We need a foldable camera quadcopter for people buying their first drone online, as a present or for holidays. It should send live 1080p video to a phone and hold its height when the sticks are let go. The camera should tilt by hand from level to at least 50° down, and a light should show which end is the front. I want about 17 minutes in the air and under 200 g ready to fly. Open, with the propellers turning, it should stay within 320 mm square. Folded, with the propellers on, it has to fit a carton insert of 230 x 160 x 60 mm, because parcel size and transit damage eat our margin.

Most returns come from things customers break or plug in wrongly. The arms must open by hand and stay open, and a broken propeller must be changeable at home with a small screwdriver. The battery should come out without tools, go in only one way, and charge in under five hours from the USB Micro-B lead that we already stock. Our transport paperwork covers a single 3.7 V lithium cell, so stay with one. The clip-on propeller guards in our range have a tongue of 12.5 x 3.5 mm, and each arm needs a place for it. Expect flying at 0 to 40 °C, hard landings on grass and carpet, and bumps into walls.

We plan 100,000 a year. It sells at about 60 euros, so the boxed cost should be near 16. The maker is a plastics moulder with a small electronics line. They can put side slides in a tool but want few of them. Their final line has screwdrivers and hand presses. Soldering stays on the electronics bench.

# The design

**What the brief comes down to**

My mass estimate is 167 g, or 1.64 N. I size each rotor to hover at 0.43 N, which lifts 175 g in all. One 1,600 mAh cell at 3.7 V holds 5.9 Wh. If 85% of it is used in 0.28 h, the craft may draw 18 W. For a hard landing I take 10 g on one foot: 0.167 x 9.81 x 10 = 16 N.

**Large slow rotors, so a gear**

Small propellers straight on the motors would be simplest. At the 200 g limit each rotor lifts 0.49 N, and the ideal power is T^1.5/√(2ρA). That is 3.8 W for a 65 mm propeller and 1.8 W for one of 138 mm. The small ones would need about twice the energy, so I take 138 mm. Rotor axes about 152 mm apart leave 14 mm between discs and give an open square of 291 mm.

The price decides the motor. Four brushless motors need six power transistors each, 24 in all. Brushed motors need four. An 8.5 x 20 mm coreless motor at 15,000 rpm/V gives 0.64 mN m per ampere. The rotor needs an estimated 4.3 mN m in hover, which without a gear means 6.7 A, more than the 6.5 A it draws stalled at 3.7 V.

A 9-tooth pinion on a 55-tooth gear gives 6.1 to 1. With 90% passing the mesh, the motor then needs 4.3/(6.1 x 0.9) = 0.78 mN m. At the controller's 3 A limit the rotor gets about 9.5 mN m for speeding up, after the motor's own friction.

**Folding in plan**

Fixed arms can't meet the carton size. Plug-in arms would need a power contact at each corner and assembly by the customer. Arms that fold up or down put the thrust moment, 0.75 N x 42 mm = 32 mN m, on their latch. A vertical hinge takes that moment on its fork, so the latch sees only the rotor's reaction torque.

The links are 42 mm from pivot to rotor and swing 100° toward the middle. Folded, the two pods on a side lie 0.3 mm apart. Their propellers are at the same height, so the user turns the two on each side parallel, about 54° from crosswise, and keeps them so while the arms swing. The folded craft then measures 207 x 143 x 51 mm over blades and caps.

**Holding the arms open**

The rotor's reaction tries to fold each arm, with up to 9.5 mN m. A greased acetal plunger rests on one flank of a notch in the link's hub and presses the link onto its stop. Its spring gives 3.9 N/mm x 1.3 mm = 5 N. At the flank's lever of 3.7 mm that is 19 mN m, twice the reaction. I estimate 50 mN m to push it out of the notch, or 1.2 N at the rotor, so an arm knocked toward its folded position gives way.

The link has 0.1 mm above and below it in the fork. It can droop about 0.85°, and thrust takes that up in flight.

**The drive in its pod**

The shaft is hardened stainless steel, 1.96 mm, in two oil-filled bronze bushes of 2 mm bore. Its head pulls on a steel washer under the lower bush, so thrust needs no extra bearing. The gear is acetal and the pinion nylon, an unlike pair that runs without added grease.

The motor is pressed 0.04 mm into the top 2.9 mm of its seat. Heat may relax that press, so the seat continues as a close guide and three ribs in the foot centre the motor's tail. Windows in the pod's floor let propeller air pass down the can and out through vents in the foot.

The propellers are polypropylene, which bends in a knock where a stiffer plastic would snap. Each sits on two flats under one screw, and a push-in cap covers the screw.

**A body in three layers**

Arm roots moulded in one piece would need a side slide for each link's slot. I split the body at the roots instead. The lower shell carries the lower halves and pivot posts; a deck carries the upper halves and roofs the battery tunnel. Both open straight up and down. Beams on the deck tie the four roots together, and the lower roots' walls run on to the tunnel. The top shell covers the electronics, and its power button is a tab cut free in the shell itself.

**Camera and nose**

The camera housing turns on two trunnions between lower shell and belly cover. Rubber rings there are squeezed from 1 mm to 0.85 mm and hold the angle. Two lugs stop the tilt at level and at 60° down. The video board lies in the belly cover over cooling slots. A small lamp board shines through a blue polycarbonate bar trapped between the shells.

**A battery that goes in one way**

The cell, 9 x 28 x 66 mm, is taped into a welded ABS case that slides in from the tail. Two bevelled lower edges match filled corners in the tunnel, so an upside-down pack stops at the mouth. Unlike pins, 2 and 2.5 mm, key the socket. The pack's nose meets two ribs while its socket is still 0.5 mm from the plug's body, so a parcel drop loads the shell and spares the flight board.

The charger is in the pack: 0.5 A from Micro-B, stopped by the cell's thermistor below 0 and above 45 °C.

The pack's lid is 0.3 mm thinner over the cell. That leaves 1.1 mm over the cell's face: a tenth of its 9 mm to swell, plus about 0.2 mm for the tape. A lid of even thickness would leave 0.8 mm, and a swollen cell squeezed in a welded case can burst or burn. The 0.8 mm of ABS left there has to be tested for stiffness and moulding.

**Current and leads**

Four motors at 3 A plus 0.3 A for camera and light make 12.3 A, through a 15 A battery connector. Each motor has a 3 A plug, so the controller limits each one to that and cuts all four after 0.3 s at the limit. The motor leads pass beside the pivot post, where folding slackens them. A keyhole in the link lets the plug through already fitted, so the final line solders nothing.

**Processes**

At 100,000 sets the plastic pieces are injection moulded: ABS for shells, links, feet and pack, with walls of about 1.2 mm. The foot's side vents and the beads on the cap justify slides. The boards are FR4. Bushes, motors, rings, washers, connectors and 31 thread-forming screws are bought.

**Assembly and repair**

Each arm is built first: bushes, washer and shaft, gear, motor with pinion, foot. The motor follows the gear, so the pinion's teeth are pointed to find the mesh. The links go on their posts, then the detents, deck and pivot screws. Flight board, plugs, light and top shell follow, then camera and belly cover from below, then propellers and caps. The battery goes in last.

**Check against the brief**

- Open within 320 mm: met, 291 mm.
- Folded within 230 x 160 x 60 mm: met, 207 x 143 x 51 mm, with the blades parked. Transit damage: the boxed craft has to be drop-tested.
- Under 200 g: met by estimate, 167 g; to be weighed.
- 17 minutes: I estimate 4.8 A in hover, and 1.6 x 0.8/4.8 = 0.27 h, or 16 minutes. That is about a minute short, so the controller lets the craft fly until 85% of the cell is used. This gives 1.6 x 0.85/4.8 = 0.283 h, or 17 minutes, but ages the cell sooner. Not shown: the sum has nothing to spare, and cold or age shrinks the cell's charge. Hover current has to be measured; above 4.8 A the cell must grow or the mass fall.
- One 3.7 V cell: met.
- 1080p to a phone: the camera is rated for it; the link is to be tested.
- Tilt of 50°: met, 60°.
- Height hold: a barometer inside a foam ring; to be tested.
- Front light: met.
- Arms that open by hand and stay open: met by calculation, 1.2 N at the rotor and 19 against 9.5 mN m. A dry detent may need 75 to 150 mN m to fold or open, up to 3.6 N; to be tested.
- Propeller change: met in layout, one screw under a pull-off cap; the pull is to be tested. Either hand fits every gear, so propellers and links still need A and B marks.
- Battery without tools, one way in: met.
- Charging under five hours: 1.6/0.5 = 3.2 h plus the final taper; to be tested.
- Guard tongue: met, with a slot 13 x 3.9 mm.
- 0 to 40 °C: to be tested, above all the warm motor seats, and the propellers at 0 °C, where plain polypropylene turns brittle; they may need an impact grade.
- Hard landings and bumps: to be tested. I estimate 1 MPa in the lower shell per newton at a foot, so 16 MPa at 16 N. A fall onto a hard floor could exceed what ABS takes. If the roots crack in tests, they need thicker walls. A sideways bump loads the arm's open stop, whose stress is still to be worked out.
- 100,000 a year, few slides, no soldering on the line: served by the moulded layers and the plugs. The pack's lid also needs an ultrasonic welder; whether the maker has one must be asked.
- 16 euros: not costed; parts, moulding and assembly must be priced before release. Brushed motors, four transistors and no satellite positioning serve it.

Some weak spots stay open. Full throttle gives only 1.4 times the hover thrust at 3.7 V, so wind will carry the craft; the client has yet to say what wind it must stand. The gears are open to grit and need a shield. A worn motor means opening the body; whether that suits the client's repairs is unanswered.

design.py (build123d, millimetres) builds the pieces and their assembly, and ends with product, the parts list, where each made piece names the folder of its shop programs. Its other words: bodies: what moves as one, the first standing still; joins: how the copies of a body hold; joints: a tree, each at 0 in the pose drawn; after: joints that move first; holds_by: the pair that keeps a setting, or hand, or load; stops: copies that meet at the end of a range; couples: gears, screws, belts and cables; followers: pushed along until they touch; springs: their two ends; cables: drawn only; order: each copy with the way it comes from, and how far; show: about six seconds of the product at work; comes_out: pulls right out; limbs: a latch, tab or flap that bends as part of its piece; yearly: how many are made in a year; spec: the ratings, loads, sizes and flows of such a product; drives: what moves each axis; balances: it walks, flies, swims or balances. Part 1 of 2:

FILE: design.py
"""Folding camera quadcopter: four geared brushed drives on links that fold in the roots of a narrow body. The nose points to +y."""

from functools import cache
from math import acos, cos, degrees, pi, radians, sin, tan

from build123d import *


WALL = 1.2
RIB = 1.0
DRAFT = 1.0
FINE_DRAFT = 0.7
PLAY = 0.2
LEAD_IN = 0.3
BLEND = 0.4

# Thread-forming screws: 1.7 mm in body, hinges and hubs, 1.4 mm in the feet
SCREW, PILOT, CLEAR, HEAD_ROOM, BOSS = 1.7, 1.3, 1.9, 3.6, 3.8
SMALL_SCREW, SMALL_PILOT, SMALL_CLEAR, SMALL_BOSS = 1.4, 1.1, 1.6, 3.2

# Body
NOSE, TAIL, HALF_WIDTH = 69, -62, 22.8
SEAM = 27
BOTTOM = 13.5  # underside of the lower shell
FLOOR = BOTTOM + WALL
CHINE = 15.5
# y, half width, half width between the creases, height of the crease, height of the crown
HULL = [(TAIL, 4, 2.8, 29.6, 29.8), (-61.1, 9, 6.2, 31.6, 32.1), (-59.6, 14.2, 9.8, 33.6, 34.4), (-57.3, 18.2, 12.6, 35.4, 36.5),
        (-53.5, 20.3, 14.2, 37.2, 38.4), (-46, 21.8, 15.4, 39.2, 40.5), (-35, 22.6, 16.2, 40.8, 42.2), (-20, HALF_WIDTH, 16.5, 41.7, 43.2),
        (0, HALF_WIDTH, 16.5, 42, 43.5), (20, HALF_WIDTH, 16.5, 41.5, 43), (37, HALF_WIDTH, 16.5, 40, 41.4), (50, 22, 16.5, 37.7, 38.9),
        (60, 19.9, 16.4, 35, 35.8), (NOSE, 16.9, 16.2, 31.9, 32.3)]
SHELL_SCREWS = [(x * side, y) for x, y in ((14.5, 55.5), (18.5, -16)) for side in (1, -1)]
SHELL_SCREW_Z = SEAM - 1.5
NOSE_FLUTES, FLUTE_W, FLUTE_DEPTH, FLUTE_TOP = (12.2, 14.1), 0.9, 0.6, -2.4
CHEEK_X, CHEEK_DEPTH = 15.6, 1.5
BUTTON_Y, BUTTON_D, BUTTON_NECK, BUTTON_ROOT, BUTTON_SLIT, BUTTON_TOP = 38.3, 8.2, 3.6, 31.2, 0.6, 41.2
NECK_UNDERSIDE, NECK_SLOPE, BUTTON_GAP = 41.15, 0.11, 0.2
BAR_W, BAR_H, BAR_T, BAR_TONGUE = 30.6, 3.9, 1.45, 1.8

# Arms: u runs from the pivot to the rotor, +v is the side of the heel
PIVOT_X, PIVOT_Y, ARM_ANGLE, ARM_L = 42, 52, 35, 42
FOLD = 100
ROOT_HALF, ROOT_FLARE, ROOT_END_R, ROOT_IN = 7.6, 0.06, 6, -44
ROOT_BOTTOM, ROOT_FLOOR, ROOT_TOP = 19, 20.4, 30.8
HEEL_U, SLOT_U = -5.8, -17
POST_D, POST_TIP_D, POST_TOP = 5.6, 3.6, 28
PIVOT_SCREW_Z = 29.4
LEAD_D, LEAD_V = 0.8, -4.4  # motor leads, 28 AWG, and where they pass the post
KEYHOLE_W, KEYHOLE_U = 4.1, 6.1  # opens the link's bore so far that the motor's plug passes
CLIP_TOP, LEAD_X, LEAD_NOTCH = 28.6, 19.2, (17.4, 22.6)  # the leads lie in a clip, cross a rib at this x and rise past the deck's edge
STOP_U, STOP_T = 8.2, 2  # where the folded link meets its stop
LINK_HALF, LINK_BOTTOM, LINK_TOP, LINK_CHAMFER = 7, 20.5, 26.9, 0.8
# Detent: a greased plunger with 5 N of spring behind it bears on one flank of a notch in the hub and keeps the link on its stop.
# It lets go at 50 mN m, and at 75 to 150 mN m if it runs dry
NOTCH_R, NOTCH_HALF_ANGLE, NOTCH_LEAD = 5.9, 68, 3
NOTCHES = (180 - NOTCH_LEAD, 180 + FOLD + NOTCH_LEAD)
PLUNGER_W, PLUNGER_BACK, PLUNGER_LIFT, GUIDE_FRONT = 3.6, -17.2, 0.8, -8.2
NOSE_U = -(PLUNGER_W / 2 + 0.02 + NOTCH_R * sin(radians(NOTCH_HALF_ANGLE))) / sin(radians(NOTCH_HALF_ANGLE - NOTCH_LEAD))
GUIDE_TOP = ROOT_FLOOR + PLUNGER_W + PLAY
SPRING_D, SPRING_WIRE, SPRING_COILS, SPRING_FREE, SPRING_L = 3.2, 0.45, 5, 6.3, 5
SPRING_Z, SPRING_SEAT = ROOT_FLOOR + PLUNGER_W / 2, PLUNGER_BACK - SPRING_L
POD_R, LOBE_R, POD_DRAFT, POD_BOTTOM, POD_FLOOR, POD_TOP = 13.8, 6.2, 3, 21.7, 28.2, 33
GUARD_SLOT_W, GUARD_SLOT_TOP = 13, 25.6
FOOT_R, FOOT_WEB, FOOT_REACH, FOOT_SLOPE, FOOT_VENTS = 6.3, 10, 10, 0.82, (-0.5, 3)
VENT_L, VENT_Z = 7.5, 14
TONGUE_U = 9.5  # the foot's tongue ends clear of the root
DISH_BOTTOM = LINK_BOTTOM - WALL

# Drive
MODULE, PRESSURE_ANGLE, PINION_TEETH, GEAR_TEETH, SHIFT, BACKLASH = 0.4, 20, 9, 55, 0.45, 0.12
RATIO = GEAR_TEETH / PINION_TEETH
MOTOR_U = ARM_L - MODULE * (PINION_TEETH + GEAR_TEETH) / 2
FOOT_U = MOTOR_U - 0.5
FOOT_SCREWS = [(15, 0), (ARM_L, 8.6), (ARM_L, -8.6)]
MOTOR_D, MOTOR_L, MOTOR_SHAFT_D, MOTOR_SHAFT_L = 8.5, 20, 1, 5  # 8520 coreless motor
MOTOR_TOP = POD_FLOOR - WALL
MOTOR_PRESS, MOTOR_GRIP = 0.04, 2.9  # below its grip the seat runs on as a close guide, which keeps the mesh when the motor is warm
LEAD_WAY_TOP, CRADLE_TOP = 23.2, 10.2  # the motor's seat is a closed ring above the first; three ribs in the foot hold its tail below the second
CUSHION_D, CUSHION_T, CUSHION_Z = 4, 3, 4.5
BUSH_ID, BUSH_OD, BUSH_L, BUSH_PRESS = 2, 5, 3, 0.025  # ISO 2795 bush; the press strains its seat by 0.5%
TUBE_D, TUBE_BOTTOM, TUBE_TOP = 7.9, 18.5, 28.7
WASHER_T, END_FLOAT = 0.3, 0.3
SHAFT_D, SHAFT_L, SHAFT_HEAD_D, SHAFT_HEAD_T = 1.96, 16, 3.6, 0.8
KNURL_D, KNURL_BLANK, KNURL_L = 1.9, 1.78, 5  # over its crests the knurl is 0.1 smaller than the bushes that it passes
SHAFT_Z = TUBE_BOTTOM - WASHER_T
GEAR_Z, GEAR_FACE, GEAR_HOLE_D, GEAR_HOLE_R = 29.2, 2.2, 3, 6.2
PINION_Z, PINION_FACE, PINION_POINT = 28.2, 3.8, 0.6
SPIGOT_D, SPIGOT_FLATS, SPIGOT_STEP, SPIGOT_TOP = 4.8, 3.6, 35.6, 40.8
HUB_D, HUB_NECK_D, HUB_BOTTOM, HUB_TOP, BLADE_Z = 8.6, 7.2, 32, 45.2, 42.2
# radius, chord in plan, pitch angle, thickness
BLADE = [(2.5, 6.3, 29, 1.7), (11, 12.1, 26, 1.6), (22, 16.5, 22, 1.5), (34, 15.7, 18.5, 1.35), (47, 13.5, 15.3, 1.2), (59, 11.7, 13, 1.1), (70, 10.2, 12, 1.05)]
PROPELLER_R, TIP_W, TIP_R, BLADE_EDGE, CAMBER, CONING = 69, 10.9, 3.4, 0.7, 0.04, 1
CAP_D, CAP_H = 7.2, 5.4
CAP_SPIGOT_D, CAP_SPIGOT_L, BEAD, BEAD_DEPTH = 5.4, 2.4, 0.12, 1.6
CAP_RIB_W, CAP_PRESS, CAP_PLAY = 0.3, 0.09, 0.1  # only the spigot's three ribs press in the hub, so that fingers can pull the cap off to change a propeller

# Camera
CAMERA_Y, CAMERA_Z, CAMERA_W, CAMERA_H, CAMERA_R, CAMERA_L = 60.5, 17.6, 16, 11, 4.5, 7.5
TILT = 60
BAY_HALF, BAY_TOP, BAY_BACK = 8.3, 23.7, 52.3
SEAT_D, SEAT_END, SADDLE_W = 4.7, 11, 6.6
RING_ID, RING_CORD, RING_X = 3, 1, 10.2
LUG_X, LUG_W, LUG_T = 4.5, 1.4, 1.6
FLAT_CABLE_W, FLAT_CABLE_T = 6.6, 0.3  # 21 ways at 0.3 mm
LUG_L = (BAY_TOP - CAMERA_Z - LUG_T / 2 * cos(radians(TILT))) / sin(radians(TILT))
SENSOR, SENSOR_BACK, LENS_SEAT = 8, -1, 5.3

# Belly
BELLY_HALF, BELLY_BOTTOM, BELLY_BACK, BELLY_FRONT = 11.8, 8, -8, 63.5
BELLY_SCREWS = [(0, -3), (7.4, 48), (-7.4, 48)]
BELLY_SCREW_Z = 9.4
WIFI_W, WIFI_L, WIFI_Y, WIFI_Z = 19, 38, 22, 9.8
WIRE_HOLE_X, WIRE_HOLE_Y = 6.7, 43.8

# Battery
PACK_HALF, PACK_BOTTOM, PACK_RIM, PACK_FRONT, PACK_WALL = 15.4, 14.8, 25.7, 35, 1.1
TUNNEL_HALF = PACK_HALF + PLAY
KEY, PACK_LEAD_IN = 2.1, 30  # both lower edges of the pack are bevelled by KEY and the tunnel's corners filled, so that it enters one way up only
CELL_W, CELL_L, CELL_T, CELL_Y = 28, 66, 9, -6.5
CELL_ROOM = 1.1  # over the cell's face: a tenth of its thickness to swell, and 0.2 for the tape
CELL_LEAD_D = 0.5  # charge and thermistor leads, 30 AWG
LATCH_ROOT, LATCH_CATCH, LATCH_W, LATCH_PAD, LATCH_PLAY, LATCH_LIFT = -40, -55.6, 17, 9, 0.5, 1.5
LATCH_OPEN = degrees(LATCH_LIFT / (LATCH_ROOT - LATCH_CATCH))
GRIP_W, LIP_Y, LIP_T, LIP_BOTTOM = 12, -59.6, 1.8, 10.5
PLUG_W, PLUG_Z, PLUG_Y, PLUG_L, PIN_X, PIN_Z, PIN_L = 16, 19.7, 36.5, 5, 5.5, 22.7, 5
PACK_STOP_X, PACK_STOP_T, PLUG_GAP = 12.6, 1.3, 0.5  # the pack's nose meets two ribs while its socket is still clear of the plug's body, so that a knock spares the flight board
SOCKET_Y = PLUG_Y - PLUG_GAP
PINS = [(PIN_X, 2), (-PIN_X, 2.5)]  # plus and minus: unlike diameters key the socket
CHARGER_HALF, CHARGER_L, CHARGER_Y, CHARGER_Z = 14.1, 12.4, -47.3, 21.7
USB_W, USB_L, USB_H, USB_X = 7.5, 5, 2.6, 14.75  # USB Micro-B receptacle
CELL_SOCKET, CHARGE_LAMP, CHARGER_PEGS = (-9.5, -46.8, 90), (-4.8, -48.7), [(-11.6, -52.6), (11.6, -42)]

# Boards
BOARD_HALF, BOARD_BACK, BOARD_FRONT, BOARD_Z, BOARD_T = 13.5, -19, 52, 31.6, 1
BOARD_TOP, CHARGER_TOP = BOARD_Z + BOARD_T, CHARGER_Z + BOARD_T
BOARD_SCREWS = [(x * side, y) for x, y in ((10.9, 44.2), (10.9, -15.5)) for side in (1, -1)]
BOARD_HOLE = 2
DECK_HALF, DECK_BACK, DECK_FRONT = 19.5, -48, 48
BEAM_X, BEAM_T, CROSS_BEAMS = 13.8, 1.6, (-43, -26, 29.6, 43.2)
SWITCH_Y, SWITCH_W, SWITCH_BODY, SWITCH_H, SWITCH_TRAVEL = 40.8, 4.5, 3, 3.8, 0.25
BUTTON_PRESS = degrees((BUTTON_GAP + SWITCH_TRAVEL) / (SWITCH_Y - BUTTON_ROOT))
SUPPLY_Y, LEG_D = 40, 1.3
# x and y of the mouth, and the way that it faces
MOTOR_SOCKETS = {"FR": (12.5, 21, 0), "RL": (-4.3, -18, -90), "FL": (-12.5, 21, 180), "RR": (4.3, -18, -90)}
NOSE_SOCKETS = [(5, 51, 90), (-5, 51, 90)]  # Wi-Fi module, nose light
# width, depth, height, wall, length of the plug outside
JST_EH, JST_SH = (7.5, 8.2, 4.2, 0.5, 1.5), (5, 4.25, 2.9, 0.4, 1.7)
BAROMETER, FOAM_D, FOAM_HOLE, FOAM_T, FOAM_SQUEEZE = (8.5, 11.5), 9.8, 3.7, 3, 0.8
LIGHT_W, LIGHT_H, LIGHT_Y, LIGHT_Z, LIGHT_PEG_X, LIGHT_PEG_D = 26, 6.4, 63.5, 28.8, 11, 1.5
LIGHT_PAD_X, LIGHT_PAD_DROP = 1.4, 1.6

# corner: side of x, side of y, angle of the propeller
CORNERS = {"FR": (1, 1, 132), "RL": (-1, -1, 137), "FL": (-1, 1, 47), "RR": (1, -1, 53)}
PARKED = 54  # angle of the propellers for folding

UP = (Align.CENTER, Align.CENTER, Align.MIN)
CUT = Mode.SUBTRACT


def polar(r, angle):
    return (r * cos(radians(angle)), r * sin(radians(angle)))


def hand(corner):
    """1 where the propeller turns anticlockwise (links and propellers A), -1 on the other diagonal (B)."""
    return CORNERS[corner][0] * CORNERS[corner][1]


def arm_place(corner):
    sx, sy, _ = CORNERS[corner]
    return Location((sx * PIVOT_X, sy * PIVOT_Y, 0), hand(corner) * ARM_ANGLE + (180 if sx < 0 else 0))


def on_arm(corner, u, v, z=0):
    return tuple((arm_place(corner) * Pos(u, v * hand(corner), z)).position)


# Features that many pieces share. Each starts at the first height and narrows toward the second by its draft.

def pad(sketch, start, end, draft=DRAFT, mode=Mode.ADD, blend=0):
    with BuildPart() as feature:
        extrude(sketch, amount=abs(end - start), dir=(0, 0, 1), taper=draft)
        if blend:
            fillet(feature.edges().group_by(Axis.Z)[-1], blend)
        if end < start:
            mirror(about=Plane.XY, mode=Mode.REPLACE)
    add(feature.part.moved(Pos(0, 0, start)), mode=mode)


def peg(d, start, end, draft=FINE_DRAFT, mode=Mode.ADD):
    height = abs(end - start)
    radii = (d / 2, d / 2 - height * tan(radians(draft)))[::1 if end > start else -1]
    with Locations((0, 0, min(start, end))):
        if draft:
            Cone(*radii, height, align=UP, mode=mode)
        else:
            Cylinder(d / 2, height, align=UP, mode=mode)


def pin(d, start, end, draft=FINE_DRAFT):
    """A peg with a lead-in at its tip."""
    neck = end - (LEAD_IN if end > start else -LEAD_IN)
    peg(d, start, neck, draft)
    peg(d - 2 * abs(neck - start) * tan(radians(draft)), neck, end, 35)


def bore(d, mouth, end, lead_in=LEAD_IN, draft=0):
    """A hole with a chamfer at its mouth."""
    peg(d, mouth, end, draft, CUT)
    if lead_in:
        peg(d + 2 * lead_in, mouth, mouth + (lead_in + 0.1) * (1 if end > mouth else -1), 45, CUT)


def oblong(x0, x1, y0, y1, r=0):
    with BuildSketch() as outline:
        with Locations(((x0 + x1) / 2, (y0 + y1) / 2)):
            if r:
                RectangleRounded(abs(x1 - x0), abs(y1 - y0), r)
            else:
                Rectangle(abs(x1 - x0), abs(y1 - y0))
    return outline.sketch


def arc_slot(r, width, start, end):
    with BuildSketch() as outline:
        with BuildLine(mode=Mode.PRIVATE) as path:
            CenterArc((0, 0), r, start, end - start)
        SlotArc(path.edges()[0], width)
    return outline.sketch


def on_roots(part):
    """A feature of the front right root, on all four."""
    return [arm_place(c) * (part if hand(c) > 0 else part.mirror(Plane.XZ)) for c in CORNERS]


def root_outline(inset=0):
    wide = ROOT_HALF - ROOT_IN * ROOT_FLARE - inset
    narrow = ROOT_HALF * (1 - ROOT_FLARE) - inset
    with BuildSketch() as outline:
        Polygon((ROOT_IN, -wide), (ROOT_HALF - inset, -narrow), (ROOT_HALF - inset, narrow), (ROOT_IN, wide), align=None)
        fillet(outline.vertices().group_by(Axis.X)[-1], ROOT_END_R - inset)
    return outline.sketch


# Top shell

def hull_section(y, half, crease, crease_z, crown, base):
    """Across the top shell: a shoulder on each side and the arched band between the creases."""
    rise = crease_z - base
    with BuildSketch(Plane.XZ.offset(-y)) as section:
        with BuildLine():
            for side in (1, -1):
                Bezier((side * half, base), (side * (half - 0.012 * rise), base + 0.45 * rise),
                       (side * (crease + 0.55 * (half - crease)), base + 0.76 * rise), (side * crease, crease_z))
            Bezier((crease, crease_z), (0, 2 * crown - crease_z), (-crease, crease_z))
            Line((-half, base), (half, base))
        make_face()
    return section.sketch


def hull_y(y, at_nose, at_tail):
    """y on a hull that is shorter by so much at each end."""
    return TAIL + at_tail + (y - TAIL) * (NOSE - TAIL - at_nose - at_tail) / (NOSE - TAIL)


def button_outline(grow):
    with BuildSketch() as outline:
        with Locations((0, BUTTON_Y)):
            Circle(BUTTON_D / 2 + grow)
        add(oblong(-BUTTON_NECK / 2 - grow, BUTTON_NECK / 2 + grow, BUTTON_ROOT, BUTTON_Y))
    return outline.sketch


def barometer_tube():
    rim = BOARD_TOP + FOAM_T - FOAM_SQUEEZE
    with BuildPart() as tube:
        peg(FOAM_D - 2, 44, rim)
        peg(FOAM_D - 2.3 - 2 * 0.9, rim, 44, mode=CUT)
    return tube.part


@cache
def top_shell_notches():
    """Where the four roots and the light bar pass through the top shell's rim."""
    with BuildPart() as root:
        pad(root_outline(-0.2), SEAM - 1, ROOT_TOP + 0.05)
        split(bisect_by=Plane.YZ.offset(-12), keep=Keep.BOTTOM)
    with BuildPart() as notches:
        add(on_roots(root.part))
        pad(oblong(-BAR_W / 2 - 0.15, BAR_W / 2 + 0.15, NOSE - 2.6, NOSE + 3), SEAM - 1, SEAM + BAR_H + 0.05)
    return notches.part


@cache
def make_top_shell():
    with BuildPart() as room:
        loft([hull_section(hull_y(y, WALL, WALL), half - WALL, crease - WALL / 2, crease_z - WALL, crown - WALL, SEAM - 1)
              for y, half, crease, crease_z, crown in HULL])
        split(bisect_by=Plane((0, NOSE - WALL - 0.05, SEAM), z_dir=(0, 1, 0.02)), keep=Keep.BOTTOM)
        with Locations(*SHELL_SCREWS):
            peg(BOSS + 0.3, 44, SEAM, mode=CUT)
        for x, y in SHELL_SCREWS[2:]:
            pad(oblong(x, 2 * x, y - 1.9, y + 1.9), 44, SEAM, FINE_DRAFT, CUT)
        with Locations((0, SWITCH_Y)):  # the button's stud
            peg(2, 44, BOARD_TOP + SWITCH_H + BUTTON_GAP, mode=CUT)
        with Locations(BAROMETER):  # a tube presses on the foam ring, so that the barometer breathes through the foam only
            add(barometer_tube(), mode=CUT)
    with BuildPart() as shell:
        loft([hull_section(*row, SEAM) for row in HULL])
        split(bisect_by=Plane((0, NOSE - 0.02, SEAM), z_dir=(0, 1, 0.02)), keep=Keep.BOTTOM)
        add(room.part, mode=CUT)
        add(top_shell_notches(), mode=CUT)
        with Locations(*SHELL_SCREWS):
            bore(PILOT, SEAM, SEAM + 5.2)
        with BuildSketch(Plane.XY.offset(BUTTON_TOP)):
            add(button_outline(BUTTON_SLIT))
            add(button_outline(0), mode=CUT)
        extrude(amount=3, both=True, mode=CUT)
        with BuildSketch(Plane((0, BUTTON_Y, BUTTON_TOP - 0.25), x_dir=(1, 0, 0), z_dir=(0, 0.14, 1))):  # relief by which a finger finds the button
            add(arc_slot(2.3, 0.6, -50, 230))
            with Locations((0, -1.3)):
                SlotOverall(3.2, 0.6, rotation=90)
        extrude(amount=1, mode=CUT)
        with BuildSketch(Plane((0, BUTTON_ROOT, NECK_UNDERSIDE), x_dir=(1, 0, 0), z_dir=(0, NECK_SLOPE, 1))):  # the neck is thinned from inside
            add(oblong(-BUTTON_D / 2, BUTTON_D / 2, -1, 4))
        extrude(amount=-1, mode=CUT)
    return shell.part


# Lower shell

def hull_plan(z, at_side, at_nose, at_tail):
    edge = [(half * (1 - at_side / HALF_WIDTH), hull_y(y, at_nose, at_tail)) for y, half, *_ in HULL]
    with BuildSketch(Plane.XY.offset(z)) as plan:
        with BuildLine():
            rim = Spline(*edge[::-1], *[(-x, y) for x, y in edge])
            Line(rim @ 1, rim @ 0)
        make_face()
    return plan.sketch


def bay(grow):
    """The arch in the nose in which the camera tilts."""
    foot, low = BAY_HALF + grow + 0.2, BOTTOM - 2
    with BuildPart() as arch:
        with BuildSketch(Plane.XZ.offset(-NOSE - 3)) as section:
            Polygon((-foot, low), (foot, low), (foot - 0.2, BAY_TOP + grow), (0.2 - foot, BAY_TOP + grow), align=None)
            fillet(section.vertices().group_by(Axis.Y)[-1], 3.5 + grow)
        extrude(amount=NOSE + 3 - BAY_BACK + grow + 1)
        split(bisect_by=Plane((0, BAY_BACK - grow, BAY_TOP), z_dir=(0, 1, -0.02)))
    return arch.part


def nose_relief(x0, x1, top, depth):
    """Strips that are sunk into the lower shell's leaning nose, on both sides; top is measured from the seam."""
    with BuildPart() as strips:
        for side in (1, -1):
            pad(oblong(side * x0, side * x1, BOTTOM - SEAM - 2, top), 0.1, -depth, 10)
    return strips.part.moved(Plane((0, NOSE, SEAM), x_dir=(-1, 0, 0), z_dir=(0, SEAM - CHINE, -1.7)).location)


def trunnion_seat():
    with BuildPart() as seat:
        with Locations((0, CAMERA_Y, CAMERA_Z)):
            Cylinder(SEAT_D / 2, 2 * SEAT_END + PLAY, rotation=(0, 90, 0))
    return seat.part


def bevel_pack(grow):
    """Takes the two lower edges off the pack, its room or its tunnel."""
    for side in (1, -1):
        split(bisect_by=Plane((side * (PACK_HALF - KEY), 0, PACK_BOTTOM), z_dir=(side, 0, -1)).offset(grow), keep=Keep.BOTTOM)


@cache
def lower_shell_notches():
    """The battery tunnel and the fork of each root, all open upward."""
    with BuildPart() as fork:
        with BuildSketch(mode=Mode.PRIVATE) as outline:
            Polygon((HEEL_U - 0.08, 12), (HEEL_U - 0.08, 0), (SLOT_U, 0), (SLOT_U, -10.5), (12, -10.5), (12, 12), align=None)
        pad(outline.sketch, SEAM + 1, ROOT_FLOOR, FINE_DRAFT)
    with BuildPart() as notches:
        pad(oblong(-TUNNEL_HALF - 0.17, TUNNEL_HALF + 0.17, TAIL - 3, PLUG_Y + 1.3), SEAM + 1, FLOOR, FINE_DRAFT)
        bevel_pack(PLAY)
        add(on_roots(fork.part))
    return notches.part


@cache
def make_lower_shell():
    with BuildPart() as root:
        pad(root_outline(), SEAM, ROOT_BOTTOM)
    with BuildPart() as root_room:
        pad(root_outline(WALL), SEAM + 1, ROOT_FLOOR)
        pad(oblong(HEEL_U - 1.6, HEEL_U + 1, 5.4, 9), ROOT_FLOOR - 1, SEAM + 2, mode=CUT)  # open stop
    with BuildPart() as posts:
        pin(POST_D - PLAY, ROOT_FLOOR, SEAM - 0.1)
        pin(POST_TIP_D, SEAM - 0.1, POST_TOP)
        bore(PILOT, POST_TOP, ROOT_FLOOR + 1, 0.15)
        near, far = ((Rot(0, 0, -FOLD) * Pos(STOP_U + side * STOP_T / 2, -LINK_HALF)).position for side in (-1, 1))
        guide, tie = (PLUNGER_W + PLAY) / 2, SLOT_U + 1
        with BuildSketch(mode=Mode.PRIVATE) as stop:  # rib that the folded link meets
            Polygon((far.X, far.Y), (near.X, near.Y), (tie, near.Y), (tie, far.Y), align=None)
        pad(stop.sketch, ROOT_FLOOR, GUIDE_TOP, FINE_DRAFT)
        pad(oblong(tie + 0.4, tie + 0.4 + WALL, near.Y - 0.8, -guide - 0.3), ROOT_FLOOR, CLIP_TOP, FINE_DRAFT)  # with a clip for the motor leads
        pad(oblong(tie, tie + 2, LEAD_V - LEAD_D - 0.05, LEAD_V + LEAD_D + 0.05), CLIP_TOP, SEAM, 0, CUT)
        pad(oblong(SPRING_SEAT - WALL, GUIDE_FRONT, -guide - WALL, guide + WALL), ROOT_FLOOR, GUIDE_TOP, FINE_DRAFT)  # the plunger's guide
        with BuildSketch(Plane.XZ):  # a ramp squeezes the spring as the plunger is pushed down
            back = SPRING_SEAT - (SPRING_FREE - SPRING_L) - PLAY
            Polygon((SPRING_SEAT, ROOT_FLOOR), (SPRING_SEAT, GUIDE_TOP), (back, SEAM - 0.2), (back - 0.6, SEAM - 0.2), (back - 0.7, ROOT_FLOOR), align=None)
        extrude(amount=WALL / 2, both=True)
        pad(oblong(SPRING_SEAT, GUIDE_FRONT + 1, -guide - 0.02, guide + 0.02), GUIDE_TOP, ROOT_FLOOR, FINE_DRAFT, CUT)
    with BuildPart() as root_walls:
        with BuildSketch(mode=Mode.PRIVATE) as walls:
            add(root_outline(-0.08))
            add(root_outline(WALL + 0.08), mode=CUT)
            add(oblong(ROOT_IN + 2, SLOT_U, -2 * ROOT_HALF, 2 * ROOT_HALF), mode=Mode.INTERSECT)
        for wall in walls.faces():
            pad(wall, FLOOR - 0.5, SEAM, FINE_DRAFT)
    with BuildPart() as ties:  # each root's two walls run on to the tunnel, down to the floor
        add(on_roots(root_walls.part))
        pad(oblong(-TUNNEL_HALF - 0.5, TUNNEL_HALF + 0.5, TAIL, NOSE), BOTTOM, SEAM + 1, 0, CUT)
    with BuildPart() as room:
        loft([hull_plan(FLOOR, 2.8, 5.8, 2.8), hull_plan(CHINE + 0.6, 2.1, 3, 2), hull_plan(SEAM + 1, WALL, WALL - 0.1, WALL - 0.1)], ruled=True)
        add(on_roots(root_room.part))
        add(ties.part, mode=CUT)
        tunnel = TUNNEL_HALF + WALL + 0.1
        pad(oblong(-tunnel, tunnel, DECK_BACK, PLUG_Y + 2.6), FLOOR - 0.5, SEAM, FINE_DRAFT, CUT)
        pad(oblong(-HALF_WIDTH, HALF_WIDTH, TAIL, DECK_BACK + 1), FLOOR - 0.5, FLOOR + KEY + 0.3, 0, CUT)
        for side in (1, -1):
            pad(oblong(side * (TUNNEL_HALF - 0.15), side * tunnel, PLUG_Y, DECK_FRONT - 2), FLOOR - 0.5, SEAM, FINE_DRAFT, CUT)
        for x, y in SHELL_SCREWS:
            with BuildSketch(mode=Mode.PRIVATE) as pillar:
                with Locations((x, y)):
                    Circle(HEAD_ROOM / 2 + 1.1)
                tie = 0.7 if abs(x) < TUNNEL_HALF else 2.4
                add(oblong(x, 2 * x, y - tie, y + tie))
            pad(pillar.sketch, FLOOR - 0.5, SEAM, FINE_DRAFT, CUT)
        add(bay(WALL), mode=CUT)
        pad(oblong(-SEAT_END - 1.4, SEAT_END + 1.4, CAMERA_Y - SADDLE_W / 2 - 1.4, NOSE), FLOOR - 0.5, CAMERA_Z + SEAT_D / 2 + WALL, mode=CUT)
        add(nose_relief(SEAT_END - 0.4, HALF_WIDTH, FLUTE_TOP + 0.7, FLUTE_DEPTH + WALL), mode=CUT)
        add(nose_relief(CHEEK_X - WALL, HALF_WIDTH, 3, CHEEK_DEPTH + WALL), mode=CUT)
        pad(oblong(-4, 4, NOSE - 3.9, NOSE - 2.85), BAY_TOP + 1, SEAM - 0.2, 0, CUT)  # holds the light bar's tongue
    with BuildPart() as shell:
        loft([hull_plan(BOTTOM, 2, 5.2, 2), hull_plan(CHINE, 0.8, 1.7, 0.8), hull_plan(SEAM, 0, 0, 0)], ruled=True)
        add(on_roots(root.part))
        add(room.part, mode=CUT)
        add(lower_shell_notches(), mode=CUT)
        add(on_roots(posts.part))
        add(bay(0), mode=CUT)
        pad(oblong(-SEAT_END - 0.2, SEAT_END + 0.2, CAMERA_Y - SADDLE_W / 2 - 0.2, CAMERA_Y + SADDLE_W / 2 + 0.2), BOTTOM - 1, CAMERA_Z, mode=CUT)
        add(trunnion_seat(), mode=CUT)
        pad(oblong(-PLUG_W / 2 - 0.3, PLUG_W / 2 + 0.3, PLUG_Y, PLUG_Y + 4), SEAM + 1, PLUG_Z - PLAY, FINE_DRAFT, CUT)
        nose = PACK_FRONT - (PACK_RIM - FLOOR) * tan(radians(FINE_DRAFT))
        for x in (PACK_STOP_X, -PACK_STOP_X):  # ribs through the tunnel's end wall stop the pack
            pad(oblong(x - PACK_STOP_T / 2, x + PACK_STOP_T / 2, nose, DECK_FRONT - 2), FLOOR, PACK_RIM, FINE_DRAFT)
        for sx, sy, _ in CORNERS.values():  # the motor leads are laid into these notches
            pad(oblong(sx * (LEAD_X - 1), sx * (LEAD_X + 1), sy * LEAD_NOTCH[1], sy * (LEAD_NOTCH[1] + 5)), SEAM + 1, SEAM - 2.5, FINE_DRAFT, CUT)
        with Locations(*SHELL_SCREWS):
            peg(HEAD_ROOM + 0.2, BOTTOM - 0.5, SHELL_SCREW_Z, mode=CUT)
            peg(CLEAR, SHELL_SCREW_Z, SEAM, 0, CUT)
        with Locations(*BELLY_SCREWS):
            peg(BOSS, BOTTOM, BELLY_SCREW_Z + RIB)
            bore(PILOT, BELLY_SCREW_Z + RIB, FLOOR)
        pad(oblong(-LATCH_W / 2 - 1, LATCH_W / 2 + 1, LATCH_CATCH - LATCH_PLAY, LATCH_CATCH + LATCH_PAD + 1.5, 0.8), BOTTOM - 1, FLOOR + 0.5, 0, CUT)
        pad(oblong(-GRIP_W / 2 - 0.4, GRIP_W / 2 + 0.4, TAIL - 1, LATCH_CATCH), BOTTOM - 1, FLOOR + 0.5, 0, CUT)  # the finger follows the pack out through the tail
        pad(oblong(WIRE_HOLE_X - 3, WIRE_HOLE_X + 3, WIRE_HOLE_Y - 1.8, WIRE_HOLE_Y + 1.8, 0.6), BOTTOM - 1, FLOOR + 0.5, 0, CUT)
        for x in NOSE_FLUTES:
            add(nose_relief(x - FLUTE_W / 2, x + FLUTE_W / 2, FLUTE_TOP, FLUTE_DEPTH), mode=CUT)
        add(nose_relief(CHEEK_X, HALF_WIDTH, 3, CHEEK_DEPTH), mode=CUT)
    return shell.part


# Deck: the roof of the battery tunnel with the upper halves of the four roots

@cache
def deck_channels():
    """The hollow of each upper root half, up to the beam that closes its inner end."""
    with BuildPart() as channel:
        pad(root_outline(WALL), SEAM - 1, ROOT_TOP - WALL, blend=BLEND)
    with BuildPart() as channels:
        add(on_roots(channel.part))
        pad(oblong(-BEAM_X - WALL, BEAM_X + WALL, TAIL, NOSE), SEAM - 2, ROOT_TOP, 0, CUT)
    return channels.part


@cache
def make_deck():
    with BuildPart() as cap:
        pad(root_outline(), SEAM, ROOT_TOP)
        chamfer(cap.edges().group_by(Axis.Z)[-1], LINK_CHAMFER)
    with BuildPart() as fittings:
        peg(HEAD_ROOM + 3, ROOT_TOP - WALL, SEAM)
        for angle, end in ((12, ROOT_HALF - 0.8), (70, ROOT_HALF - 0.8), (180, 1 - GUIDE_FRONT)):  # ribs round the boss, clear of the leads' swing
            pad(Rot(0, 0, angle) * oblong(HEAD_ROOM / 2 + 0.5, end, -BEAM_T / 2, BEAM_T / 2), ROOT_TOP - WALL, SEAM, FINE_DRAFT)
        bore(POST_TIP_D + PLAY, SEAM, POST_TOP, 0.15)
        pad(oblong(SPRING_SEAT + PLAY, GUIDE_FRONT, -WALL / 2, WALL / 2), ROOT_TOP - WALL, GUIDE_TOP, FINE_DRAFT)  # keeps plunger and spring in their guide
    with BuildPart() as deck:
        add(on_roots(cap.part))
        pad(oblong(-BEAM_X, BEAM_X, TAIL, NOSE), ROOT_TOP + 1, SEAM - 1, 0, CUT)
        pad(oblong(-DECK_HALF, DECK_HALF, DECK_BACK, DECK_FRONT, 1.5), SEAM, SEAM + WALL, 0)
        for side in (1, -1):  # a frame of beams ties the four roofs to each other
            pad(oblong(side * BEAM_X, side * (BEAM_X + WALL), CROSS_BEAMS[0], CROSS_BEAMS[-1]), SEAM + WALL, ROOT_TOP, 0)
        for y in CROSS_BEAMS:
            pad(oblong(-BEAM_X - WALL, BEAM_X + WALL, y - BEAM_T / 2, y + BEAM_T / 2), SEAM + WALL, ROOT_TOP, 0)
        add(deck_channels(), mode=CUT)
        add(on_roots(fittings.part))
        with Locations(*[on_arm(c, 0, 0) for c in CORNERS]):
            peg(HEAD_ROOM, ROOT_TOP, PIVOT_SCREW_Z, mode=CUT)
            peg(CLEAR, PIVOT_SCREW_Z, POST_TOP, 0, CUT)
        with Locations(*BOARD_SCREWS):
            peg(BOSS, SEAM + WALL, BOARD_Z)
            bore(PILOT, BOARD_Z, SEAM, draft=FINE_DRAFT)
        for x, y in SHELL_SCREWS[2:]:
            pad(oblong(x - 2.4, x + 2.4, y - 2.4, y + 2.4, 0.5), SEAM - 1, SEAM + 2, 0, CUT)
        for sx, sy, _ in CORNERS.values():  # open notches for the motor leads
            pad(oblong(sx * LEAD_NOTCH[0], sx * HALF_WIDTH, sy * LEAD_NOTCH[0], sy * LEAD_NOTCH[1], 0.5), SEAM - 1, SEAM + 2, 0, CUT)
        pad(oblong(-PLUG_W / 2 - 1.8, PLUG_W / 2 + 1.8, PLUG_Y - PIN_L - 0.4, PLUG_Y + PLUG_L + 0.3, 1), SEAM - 1, SEAM + 2, 0, CUT)  # the battery plug comes down with the board
    return deck.part


# Link with its gear pod

def flange_outline(grow):
    """The part of the foot's plate that shows under the pod."""
    with BuildSketch() as outline:
        with Locations((ARM_L, 0)):
            Circle(POD_R + grow)
        add(oblong(FOOT_U - FOOT_R - 1 - grow / 10, ARM_L, -LINK_HALF - grow, LINK_HALF + grow))
    return outline.sketch


@cache
def link_notches():
    """The rebate for the foot's plate, and the slot for a propeller guard."""
    with BuildPart() as notches:
        pad(flange_outline(1), LINK_BOTTOM - 1, POD_BOTTOM, 0)
        pad(oblong(ARM_L + 8, ARM_L + POD_R + 1, -GUARD_SLOT_W / 2, GUARD_SLOT_W / 2), POD_BOTTOM, GUARD_SLOT_TOP)
    return notches.part


def keyhole():
    """The motor's plug goes up through this and the bore together, before the link is on its post."""
    with BuildPart() as way:
        pad(oblong(0, KEYHOLE_U + 0.08, -KEYHOLE_W / 2 - 0.08, KEYHOLE_W / 2 + 0.08, 0.4), LINK_BOTTOM, LINK_TOP, FINE_DRAFT)
    return way.part


def pod_windows():
    """Through these the propeller blows air down round the motor and out of the foot's vents."""
    with BuildPart() as windows:
        for angle in range(45, 360, 90):
            pad(Pos(ARM_L, 0) * arc_slot(GEAR_HOLE_R + 0.6, GEAR_HOLE_D, angle - 13, angle + 13), MOTOR_TOP - 0.5, POD_FLOOR, 0)
    return windows.part


@cache
def make_link_a():
    inner = LINK_HALF - WALL
    with BuildPart() as room:
        with BuildSketch(mode=Mode.PRIVATE) as channel:
            Circle(inner + 0.05)
            add(oblong(0, MOTOR_U - 3.2, -inner - 0.05, inner + 0.05))
        pad(channel.sketch, LINK_BOTTOM - 1, LINK_TOP - WALL, FINE_DRAFT)
        with Locations((ARM_L, 0)):
            peg(2 * (POD_R - WALL), LINK_BOTTOM - 1, MOTOR_TOP, 2)
        peg(POST_D + 2.3, LINK_TOP, LINK_BOTTOM - 2, mode=CUT)
        with Locations((MOTOR_U, 0)):
            peg(MOTOR_D + 2.4, POD_FLOOR, LINK_BOTTOM - 2, mode=CUT)
        pad(oblong(MOTOR_U - 3.3, MOTOR_U + 3.3, -LINK_HALF, LINK_HALF), POD_FLOOR, LINK_BOTTOM - 2, FINE_DRAFT, CUT)
        pad(oblong(ARM_L - 0.55, ARM_L + 0.55, -POD_R, POD_R), POD_FLOOR, POD_BOTTOM + 1.5, FINE_DRAFT, CUT)
        pad(oblong(MOTOR_U, ARM_L, -0.55, 0.55), POD_FLOOR, POD_BOTTOM + 1.5, FINE_DRAFT, CUT)
    with BuildPart() as link:
        with BuildSketch(mode=Mode.PRIVATE) as plan:
            Circle(LINK_HALF)
            add(oblong(0, ARM_L, -LINK_HALF, LINK_HALF))
            Polygon((0, 0), (0, LINK_HALF), (HEEL_U, LINK_HALF), (HEEL_U, 0), align=None)
            fillet(plan.vertices().group_by(Axis.X)[0].sort_by(Axis.Y)[0], 0.5)
        pad(plan.sketch, LINK_BOTTOM, LINK_TOP, FINE_DRAFT)
        chamfer(link.edges().group_by(Axis.Z)[-1], LINK_CHAMFER)
        for u, r in ((ARM_L, POD_R), (MOTOR_U, LOBE_R)):
            with Locations((u, 0)):
                pin(2 * r, POD_BOTTOM, POD_TOP, POD_DRAFT)
        for u, r in ((ARM_L, POD_R), (MOTOR_U, LOBE_R)):
            with Locations((u, 0)):
                peg(2 * (r - WALL - 0.7), POD_TOP, POD_FLOOR, DRAFT, CUT)
        add(room.part, mode=CUT)
        add(link_notches(), mode=CUT)
        ceiling, in_wall = LINK_TOP - WALL / 2, LINK_HALF - WALL / 2
        for angle, width in ((NOTCHES[0], 3.4), (230, WALL), (125, WALL), (75, WALL)):  # ribs from the hub's boss to its wall
            pad(Rot(0, 0, angle) * oblong(POST_D / 2, in_wall, -width / 2, width / 2), ceiling, LINK_BOTTOM, FINE_DRAFT)
        with BuildSketch(mode=Mode.PRIVATE) as backing:  # behind the second notch
            Polygon((-0.4, -in_wall), (4.3, -in_wall), (4.3, -4.4), (2.6, -2), (-0.4, -2), align=None)
        pad(backing.sketch, ceiling, LINK_BOTTOM, FINE_DRAFT)
        pad(oblong(STOP_U - STOP_T / 2, STOP_U + STOP_T / 2, -in_wall, 1), ceiling, LINK_BOTTOM, FINE_DRAFT)  # gusset and thicker wall behind the folded stop; they also bear on the root's floor
        pad(oblong(4, STOP_U, -in_wall, -KEYHOLE_W / 2 - WALL - 0.4), ceiling, LINK_BOTTOM, FINE_DRAFT)
        with BuildSketch(mode=Mode.PRIVATE) as notch:
            depth, half = polar(2.3, NOTCH_HALF_ANGLE)
            Polygon((NOTCH_R, 0), (NOTCH_R + depth, -half), (NOTCH_R + 3, -half - 1.5), (NOTCH_R + 3, half + 1.5), (NOTCH_R + depth, half), align=None)
            fillet(notch.vertices().sort_by(Axis.X)[0], 0.8)
        for angle in NOTCHES:
            pad(Rot(0, 0, angle) * notch.sketch, LINK_TOP, LINK_BOTTOM, FINE_DRAFT, CUT)
        with Locations((ARM_L, 0)):
            peg(TUBE_D, POD_FLOOR, TUBE_BOTTOM, DRAFT)
            peg(TUBE_D, POD_FLOOR, TUBE_TOP, 0)
            bore(BUSH_OD - BUSH_PRESS, TUBE_BOTTOM, TUBE_BOTTOM + BUSH_L, 0.2)
            bore(BUSH_OD - BUSH_PRESS, TUBE_TOP, TUBE_TOP - BUSH_L, 0.2)
            peg(BUSH_OD - 1, TUBE_BOTTOM, TUBE_TOP, mode=CUT)
        add(pod_windows(), mode=CUT)
        with Locations((MOTOR_U, 0)):
            bore(MOTOR_D + 0.01, POD_BOTTOM, MOTOR_TOP - MOTOR_GRIP, draft=0.6)
            peg(MOTOR_D - MOTOR_PRESS, MOTOR_TOP - MOTOR_GRIP, MOTOR_TOP, 0, CUT)
            peg(6.5, MOTOR_TOP, POD_FLOOR, 0, CUT)
        pad(oblong(MOTOR_U - 7, MOTOR_U - 3, -1.1, 1.1), LINK_BOTTOM, LEAD_WAY_TOP, FINE_DRAFT, CUT)  # way for the leads
        for at, roof in zip(FOOT_SCREWS, (LINK_TOP - WALL, MOTOR_TOP, MOTOR_TOP)):
            with Locations(at):
                peg(SMALL_BOSS, roof + 0.1, POD_BOTTOM)
                bore(SMALL_PILOT, POD_BOTTOM, LINK_BOTTOM + 5.5, 0.2, FINE_DRAFT)
        bore(POST_D, LINK_BOTTOM, LINK_TOP, draft=FINE_DRAFT)
        add(keyhole(), mode=CUT)
    return link.part


def make_link_b():
    with BuildPart() as link:
        add(make_link_a())
        mirror(about=Plane.XZ, mode=Mode.REPLACE)
    return link.part


def make_plunger():
    half, inside = PLUNGER_W / 2, SPRING_D / 2 - SPRING_WIRE
    with BuildPart() as plunger:
        with BuildSketch(mode=Mode.PRIVATE) as plan:
            with BuildLine():
                nose = CenterArc((NOSE_U, 0), half, -90, 180)
                Polyline(nose @ 1, (PLUNGER_BACK, half), (PLUNGER_BACK, -half), nose @ 0)
            make_face()
        for way in (1, -1):
            pad(plan.sketch, SPRING_Z, SPRING_Z + way * half, FINE_DRAFT)
        with BuildSketch(Plane.XY.offset(SPRING_Z)):  # spigot: the spring is pushed on, and its end coil grips the root
            tip = SPRING_SEAT + PLUNGER_LIFT + 0.3
            Polygon((PLUNGER_BACK + 1, 0), (PLUNGER_BACK + 1, inside + 0.01), (PLUNGER_BACK - 0.6, inside + 0.01), (PLUNGER_BACK - 1, inside - 0.1),
                    (tip + LEAD_IN, inside - 0.1), (tip, inside - 0.4), (tip, 0), align=None)
        revolve(axis=Axis((0, 0, SPRING_Z), (1, 0, 0)))
    return plunger.part


def make_spring():
    with BuildPart() as spring:
        Cylinder(SPRING_D / 2, SPRING_L, align=UP)
        Hole(SPRING_D / 2 - SPRING_WIRE)
    return spring.part


def foot_web(z, inset):
    """Section of the web that runs from the motor's cup up past the rotor shaft."""
    drop = LINK_BOTTOM - z
    with BuildSketch(Plane.XY.offset(z)) as section:
        width, end = FOOT_WEB - 2 * inset - 0.06 * drop, ARM_L + FOOT_REACH - 1.3 * inset - FOOT_SLOPE * drop
        with Locations(((MOTOR_U - 4 + inset + end) / 2, 0)):
            SlotOverall(end - MOTOR_U + 4 - inset, width)
    return section.sketch


@cache
def foot_vents():
    with BuildPart() as vents:
        with BuildSketch(Plane.XZ):
            with Locations(*[(MOTOR_U + u, VENT_Z) for u in FOOT_VENTS]):
                SlotOverall(VENT_L, 1, rotation=90)
        extrude(amount=FOOT_R + 1, both=True)
    return vents.part


@cache
def make_foot():
    with BuildPart() as cradle:  # three ribs centre the motor's tail
        for angle in (0, 115, -115):
            pad(Pos(MOTOR_U, 0) * Rot(0, 0, angle) * oblong(MOTOR_D / 2 - 0.4, POD_R, -0.55, 0.55), 1, CRADLE_TOP, FINE_DRAFT)
        with Locations((MOTOR_U, 0)):
            bore(MOTOR_D + 0.06, CRADLE_TOP, 0.5, 0.4, 0.5)
    with BuildPart() as room:
        with Locations((FOOT_U, 0)):
            peg(2 * (FOOT_R - RIB), POD_BOTTOM, 1.4, DRAFT)
        loft([foot_web(3, RIB), foot_web(POD_BOTTOM, RIB)])
        add(cradle.part, mode=CUT)
    with BuildPart() as foot:
        with BuildSketch(Plane.XY.offset(LINK_BOTTOM)):
            add(flange_outline(0))
            add(oblong(TONGUE_U, MOTOR_U, WALL + 0.1 - LINK_HALF, LINK_HALF - WALL - 0.1))
        extrude(amount=POD_BOTTOM - LINK_BOTTOM)
        with Locations((ARM_L, 0)):
            peg(2 * POD_R, LINK_BOTTOM, DISH_BOTTOM, 15)
            peg(2 * (POD_R - WALL - 0.1), POD_BOTTOM, LINK_BOTTOM, 15, CUT)
        with Locations((FOOT_U, 0)):
            peg(2 * FOOT_R, LINK_BOTTOM, 1.2, DRAFT)
            peg(2 * FOOT_R - 0.68, 1.2, 0, 40)
        loft([foot_web(1.8, 0), foot_web(LINK_BOTTOM, 0)])
        add(room.part, mode=CUT)
        with Locations((MOTOR_U, 0)):  # stool for the cushion
            peg(CUSHION_D, 1, CUSHION_Z)
            peg(2, CUSHION_Z, 1.4, mode=CUT)
        add(foot_vents(), mode=CUT)
        with Locations(*FOOT_SCREWS[1:]):  # sunk heads under the pod
            peg(SMALL_BOSS + 2, LINK_BOTTOM, POD_BOTTOM, 0)
            peg(SMALL_BOSS - 0.2, DISH_BOTTOM, LINK_BOTTOM, 0, CUT)
        with Locations(*FOOT_SCREWS):
            peg(SMALL_CLEAR, LINK_BOTTOM, POD_BOTTOM, 0, CUT)
    return foot.part


def make_cushion():
    with BuildPart() as cushion:
        Cylinder(CUSHION_D / 2, CUSHION_T, align=UP)
    return cushion.part


# Drive

def teeth(count, shift, addendum, thinner=BACKLASH / 2):
    """Involute spur wheel with a tooth on +x."""
    alpha, pitch_r = radians(PRESSURE_ANGLE), MODULE * count / 2
    base, tip, root = pitch_r * cos(alpha), pitch_r + MODULE * (addendum + shift), pitch_r - MODULE * (1.4 - shift)
    start = max(base, root)

    def half_tooth(r):
        roll = acos(base / r)
        return degrees((pi / 2 + 2 * shift * tan(alpha) - thinner / MODULE) / count + tan(alpha) - alpha - tan(roll) + roll)

    with BuildSketch() as wheel:
        with BuildLine():
            for k in range(count):
                at, step = k * 360 / count, 360 / count
                for side in (-1, 1):
                    ThreePointArc(*[polar(r, at + side * half_tooth(r)) for r in (start, (start + tip) / 2, tip)])
                Line(polar(tip, at - half_tooth(tip)), polar(tip, at + half_tooth(tip)))
                gap = (polar(start, at + half_tooth(start)), polar(start, at + step - half_tooth(start)))
                if root < base:
                    ThreePointArc(gap[0], polar(root, at + step / 2), gap[1])
                else:
                    Line(*gap)
        make_face()
    return wheel.sketch


def spigot_outline(grow):
    with BuildSketch() as outline:
        Circle(SPIGOT_D / 2 + grow)
        Rectangle(2 * SPIGOT_D, SPIGOT_FLATS + 2 * grow, mode=Mode.INTERSECT)
    return outline.sketch


@cache
def make_gear():
    with BuildPart() as gear:
        pad(teeth(GEAR_TEETH, -SHIFT, 1), GEAR_Z, GEAR_Z + GEAR_FACE, 0)
        peg(18.4, GEAR_Z + GEAR_FACE, GEAR_Z + 1.3, 10, CUT)
        peg(SPIGOT_D + 0.12, GEAR_Z, SPIGOT_STEP)
        peg(4, GEAR_Z, TUBE_TOP + END_FLOAT, 0)
        pad(spigot_outline(0), SPIGOT_STEP, SPIGOT_TOP - LEAD_IN, FINE_DRAFT)
        pad(spigot_outline(-0.05), SPIGOT_TOP - LEAD_IN, SPIGOT_TOP, 35)
        with PolarLocations(GEAR_HOLE_R, 6):
            peg(GEAR_HOLE_D, GEAR_Z, GEAR_Z + GEAR_FACE, 0, CUT)
        bore(KNURL_D - 0.09, TUBE_TOP + END_FLOAT, SHAFT_Z + SHAFT_L, 0.2)
        bore(PILOT, SPIGOT_TOP, SPIGOT_STEP - 0.3, 0.15)
    return gear.part


@cache
def make_pinion():
    """Pressed on until the motor's shaft, flush with its top, meets the anvil. The teeth end in points, which turn the free gear into mesh as the motor goes in."""
    full, shoulder = teeth(PINION_TEETH, SHIFT, 0.8), PINION_FACE - PINION_POINT
    with BuildPart() as pinion:
        pad(full, 0, shoulder, 0)
        loft([Pos(0, 0, shoulder) * full, Pos(0, 0, PINION_FACE) * teeth(PINION_TEETH, SHIFT, 0, 0.4)], ruled=True)
        bore(MOTOR_SHAFT_D - 0.01, 0, PINION_FACE, 0.15)
    return pinion.part


def make_shaft():  # the knurl is drawn plain, over its crests
    with BuildPart() as shaft:
        peg(SHAFT_D, 0, SHAFT_L - KNURL_L, 0)
        peg(KNURL_D, SHAFT_L - KNURL_L, SHAFT_L, 0)
        chamfer(shaft.edges().sort_by(Axis.Z)[-1], 0.25)
        peg(SHAFT_HEAD_D, 0, -SHAFT_HEAD_T, 0)
        fillet(shaft.edges().sort_by(Axis.Z)[0], 0.3)
    return shaft.part


def blade_line(r, chord, pitch, thickness, side):
    """Poles of the upper (1), middle (0) or lower (-1) line of a cambered section; the leading edge is the high one, on +y."""
    rise, arch, z = chord / 2 * tan(radians(pitch)), CAMBER * chord, BLADE_Z + r * tan(radians(CONING))
    return [(-chord / 2, z - rise + side * BLADE_EDGE / 2), (-chord / 6, z - rise / 3 + arch + side * (0.6 * thickness - 0.1)),
            (chord / 6, z + rise / 3 + 1.6 * arch + side * (0.75 * thickness - 0.1)), (chord / 2, z + rise + side * BLADE_EDGE / 2)]


def blade_section(*row):
    with BuildSketch(Plane.YZ.offset(row[0])) as section:
        with BuildLine():
            upper, lower = Bezier(*blade_line(*row, 1)), Bezier(*blade_line(*row, -1))
            Line(upper @ 0, lower @ 0)
            Line(upper @ 1, lower @ 1)
        make_face()
    return section.sketch

def cap_bead(grow):
    """The bead on each rib of the cap's spigot and their groove in the hub, ramped both ways."""
    with BuildPart() as bead:
        for way in (1, -1):
            peg(CAP_SPIGOT_D + 2 * (BEAD + grow), -BEAD_DEPTH, -BEAD_DEPTH + way * 0.55, 17)
    return bead.part


@cache
def make_propeller_a():
    """Turns anticlockwise, seen from above."""
    with BuildPart() as blade:
        loft([blade_section(*row) for row in BLADE])
        with BuildSketch(Plane.XY.offset(BLADE_Z)):  # rounded tip
            add(oblong(PROPELLER_R - TIP_R, PROPELLER_R + TIP_R, -TIP_W, TIP_W))
            add(oblong(0, PROPELLER_R, -TIP_W / 2, TIP_W / 2, TIP_R), mode=CUT)
        extrude(amount=5, both=True, mode=CUT)
    with BuildPart() as propeller:
        with BuildSketch(Plane.XZ):
            Polygon((0, HUB_BOTTOM), (HUB_NECK_D / 2, HUB_BOTTOM), (HUB_NECK_D / 2 + 0.1, BLADE_Z - 4.5), (HUB_D / 2 - 0.04, BLADE_Z - 3),
                    (HUB_D / 2, BLADE_Z), (HUB_D / 2 - 0.04, HUB_TOP - 0.3), (HUB_D / 2 - 0.3, HUB_TOP), (0, HUB_TOP), align=None)
        revolve(axis=Axis.Z)
        with PolarLocations(0, 2):
            add(blade.part)
        bore(SPIGOT_D + 0.2, HUB_BOTTOM, SPIGOT_STEP + 0.2, draft=FINE_DRAFT)
        pad(spigot_outline(0.06), SPIGOT_STEP + 0.2, SPIGOT_TOP, FINE_DRAFT, CUT)
        peg(CLEAR, SPIGOT_TOP, HUB_TOP, 0, CUT)
        bore(CAP_SPIGOT_D, HUB_TOP, SPIGOT_TOP + WALL, 0.2)
        with Locations((0, 0, HUB_TOP)):
            add(cap_bead(0.02), mode=CUT)
    return propeller.part


def make_propeller_b():
    with BuildPart() as propeller:
        add(make_propeller_a())
        mirror(about=Plane.XZ, mode=Mode.REPLACE)
    return propeller.part


def make_cap():
    dome, spigot, hollow = CAP_D / 2, (CAP_SPIGOT_D - CAP_PLAY) / 2, HEAD_ROOM / 2 - 0.05
    centre, crest = CAP_H - dome, (CAP_SPIGOT_D + CAP_PRESS) / 2
    with BuildPart() as cap:
        pin(2 * crest, 0, -CAP_SPIGOT_L, 0)  # three ribs, each with a bead
        add(cap_bead(0))
        Hole(spigot - 0.2)
        with BuildSketch():
            RegularPolygon(crest + CAP_RIB_W / 2 * tan(radians(60)), 3)
        extrude(amount=-CAP_SPIGOT_L, mode=Mode.INTERSECT)
        with BuildSketch(Plane.XZ):
            with BuildLine():
                outer, inner = CenterArc((0, centre), dome, 0, 90), CenterArc((0, centre), hollow, 0, 90)
                Polyline(outer @ 0, (dome + 0.03, 0), (spigot, 0), (spigot, 0.2 - CAP_SPIGOT_L), (spigot - 0.15, -CAP_SPIGOT_L), (hollow + 0.05, -CAP_SPIGOT_L), inner @ 0)
                Line(inner @ 1, outer @ 1)
            make_face()
        revolve(axis=Axis.Z)
    return cap.part


# Camera: z is the line of sight, x the axis of tilt, +y points down

def camera_outline(inset):
    return oblong(inset - CAMERA_W / 2, CAMERA_W / 2 - inset, inset - CAMERA_H / 2, CAMERA_H / 2 - inset, CAMERA_R - inset)


def half_trunnions(side):
    """A journal and a seat for the friction ring on each side."""
    journal, step = (SEAT_D - PLAY) / 2, RING_X - RING_CORD / 2 - 0.1
    with BuildPart() as trunnions:
        with BuildSketch():
            Polygon((0, 0), (SEAT_END, 0), (SEAT_END, RING_ID / 2 - 0.2), (SEAT_END - 0.2, RING_ID / 2), (step, RING_ID / 2), (step, journal), (0, journal), align=None)
            mirror(about=Plane.YZ)
        revolve(axis=Axis.X, revolution_arc=180 * side)
    return trunnions.part


@cache
def make_camera_front():
    with BuildPart() as front:
        pad(camera_outline(0), 0, CAMERA_L, 1.5)
        fillet(front.edges().group_by(Axis.Z)[-1], 0.9)
        add(half_trunnions(1))
        pad(camera_outline(WALL), 0, LENS_SEAT, mode=CUT, blend=BLEND)
        for side in (1, -1):  # ribs that centre the module
            pad(oblong(side * (SENSOR / 2 + 0.05), side * (CAMERA_W / 2 - 0.9), -WALL / 2, WALL / 2), LENS_SEAT, 1.2, FINE_DRAFT)
        peg(8.8, CAMERA_L, CAMERA_L - 0.5, 30, CUT)
        peg(6, CAMERA_L - 0.5, CAMERA_L - 1.2, 55, CUT)
        peg(3.4, LENS_SEAT, CAMERA_L, 0, CUT)
    return front.part


def camera_dome(inset):
    with BuildPart() as dome:
        with BuildSketch():
            add(camera_outline(inset))
            split(bisect_by=Plane.XZ, keep=Keep.BOTTOM)
        revolve(axis=Axis.X, revolution_arc=-180)
    return dome.part


def cable_slot():
    with BuildPart() as slot:
        pad(oblong(-FLAT_CABLE_W / 2 - 0.4, FLAT_CABLE_W / 2 + 0.4, 1.8, 2.8), -2, -CAMERA_H / 2 - 0.5, FINE_DRAFT)
    return slot.part


@cache
def make_camera_back():
    inside = CAMERA_W / 2 - WALL
    with BuildPart() as back:
        add(camera_dome(0))
        add(half_trunnions(-1))
        for x in (LUG_X, -LUG_X):  # lugs that end the tilt
            pad(oblong(x - LUG_W / 2, x + LUG_W / 2, -LUG_T / 2, LUG_T / 2), -4, -LUG_L, 0)
        add(camera_dome(WALL), mode=CUT)
        peg(2.2, WALL - CAMERA_H / 2 - 0.3, SENSOR_BACK)
        add(cable_slot(), mode=CUT)
        for side in (1, -1):  # tongues that enter the front half
            pad(oblong(side * (inside - 1.1), side * (inside + 0.2), -0.9, 0.9), -3.6, 0, 0)
            pad(oblong(side * (inside - 1.1), side * (inside - 0.08), -0.9, 0.9), 0, 1, 0)
    return back.part


def camera_gap():
    """Between the belly cover's two saddles."""
    with BuildPart() as gap:
        pad(oblong(-BAY_HALF - 0.3, BAY_HALF + 0.3, CAMERA_Y - SADDLE_W / 2 - 1.2, NOSE), CAMERA_Z + 1, BELLY_BOTTOM - 1, FINE_DRAFT)
    return gap.part


@cache
def make_belly_cover():
    with BuildPart() as cover:
        pad(oblong(-BELLY_HALF, BELLY_HALF, BELLY_BACK, BELLY_FRONT + 4, 3), BOTTOM, BELLY_BOTTOM, 4)
        chamfer(cover.edges().group_by(Axis.Z)[0], 0.6)
        split(bisect_by=Plane((0, BELLY_FRONT, BOTTOM), z_dir=(0, 1, -0.05)), keep=Keep.BOTTOM)
        split(bisect_by=Plane((0, BELLY_FRONT, 11.5), z_dir=(0, 1, -1.4)), keep=Keep.BOTTOM)
        pad(oblong(WALL - BELLY_HALF, BELLY_HALF - WALL, BELLY_BACK + WALL, CAMERA_Y - SADDLE_W / 2 - 0.3, 1.5), BOTTOM, BELLY_BOTTOM + WALL, 4, CUT, BLEND)
        pad(oblong(-SEAT_END, SEAT_END, CAMERA_Y - SADDLE_W / 2, BELLY_FRONT), BOTTOM, CAMERA_Z)
        add(trunnion_seat(), mode=CUT)
        add(camera_gap(), mode=CUT)
        for x in (LUG_X, -LUG_X):  # level stops
            pad(oblong(x - LUG_W / 2, x + LUG_W / 2, CAMERA_Y - LUG_L - 0.9, CAMERA_Y - LUG_L + 0.9), BELLY_BOTTOM + WALL, CAMERA_Z - LUG_T / 2, FINE_DRAFT)
        with Locations(*BELLY_SCREWS):
            peg(HEAD_ROOM + 2.2, BELLY_BOTTOM + 0.7, BELLY_SCREW_Z + RIB, 0)
            peg(HEAD_ROOM, BELLY_BOTTOM, BELLY_SCREW_Z, 0, CUT)
            peg(CLEAR, BELLY_SCREW_Z, BELLY_SCREW_Z + RIB, 0, CUT)
        for side in (1, -1):
            pad(oblong(side * 6.5, side * 8.5, WIFI_Y - WIFI_L / 2, WIFI_Y + WIFI_L / 2), BELLY_BOTTOM + WALL, WIFI_Z, 0)
        with BuildSketch(Plane.XY.offset(BELLY_BOTTOM)):
            with Locations((0, WIFI_Y)):
                with GridLocations(0, 4, 1, 8):
                    SlotOverall(10, 1.5)
        extrude(amount=WALL, mode=CUT)
    return cover.part


# Light bar: z points backward from its face, y up from the seam

@cache
def make_light_bar():
    depth = NOSE - 0.1 - LIGHT_Y
    with BuildPart() as bar:
        pad(oblong(-BAR_W / 2, BAR_W / 2, 0, BAR_H), 0, BAR_T, 0)
        pad(oblong(-LIGHT_W / 2, LIGHT_W / 2, -BAR_TONGUE, BAR_H - 0.6), BAR_T, BAR_T + WALL, 0)  # tongue
        with Locations((LIGHT_PEG_X, LIGHT_Z - SEAM), (-LIGHT_PEG_X, LIGHT_Z - SEAM)):
            peg(2.6, BAR_T + WALL, depth)
            pin(LIGHT_PEG_D - 0.1, depth, depth + BOARD_T + 0.5, 0)
    return bar.part
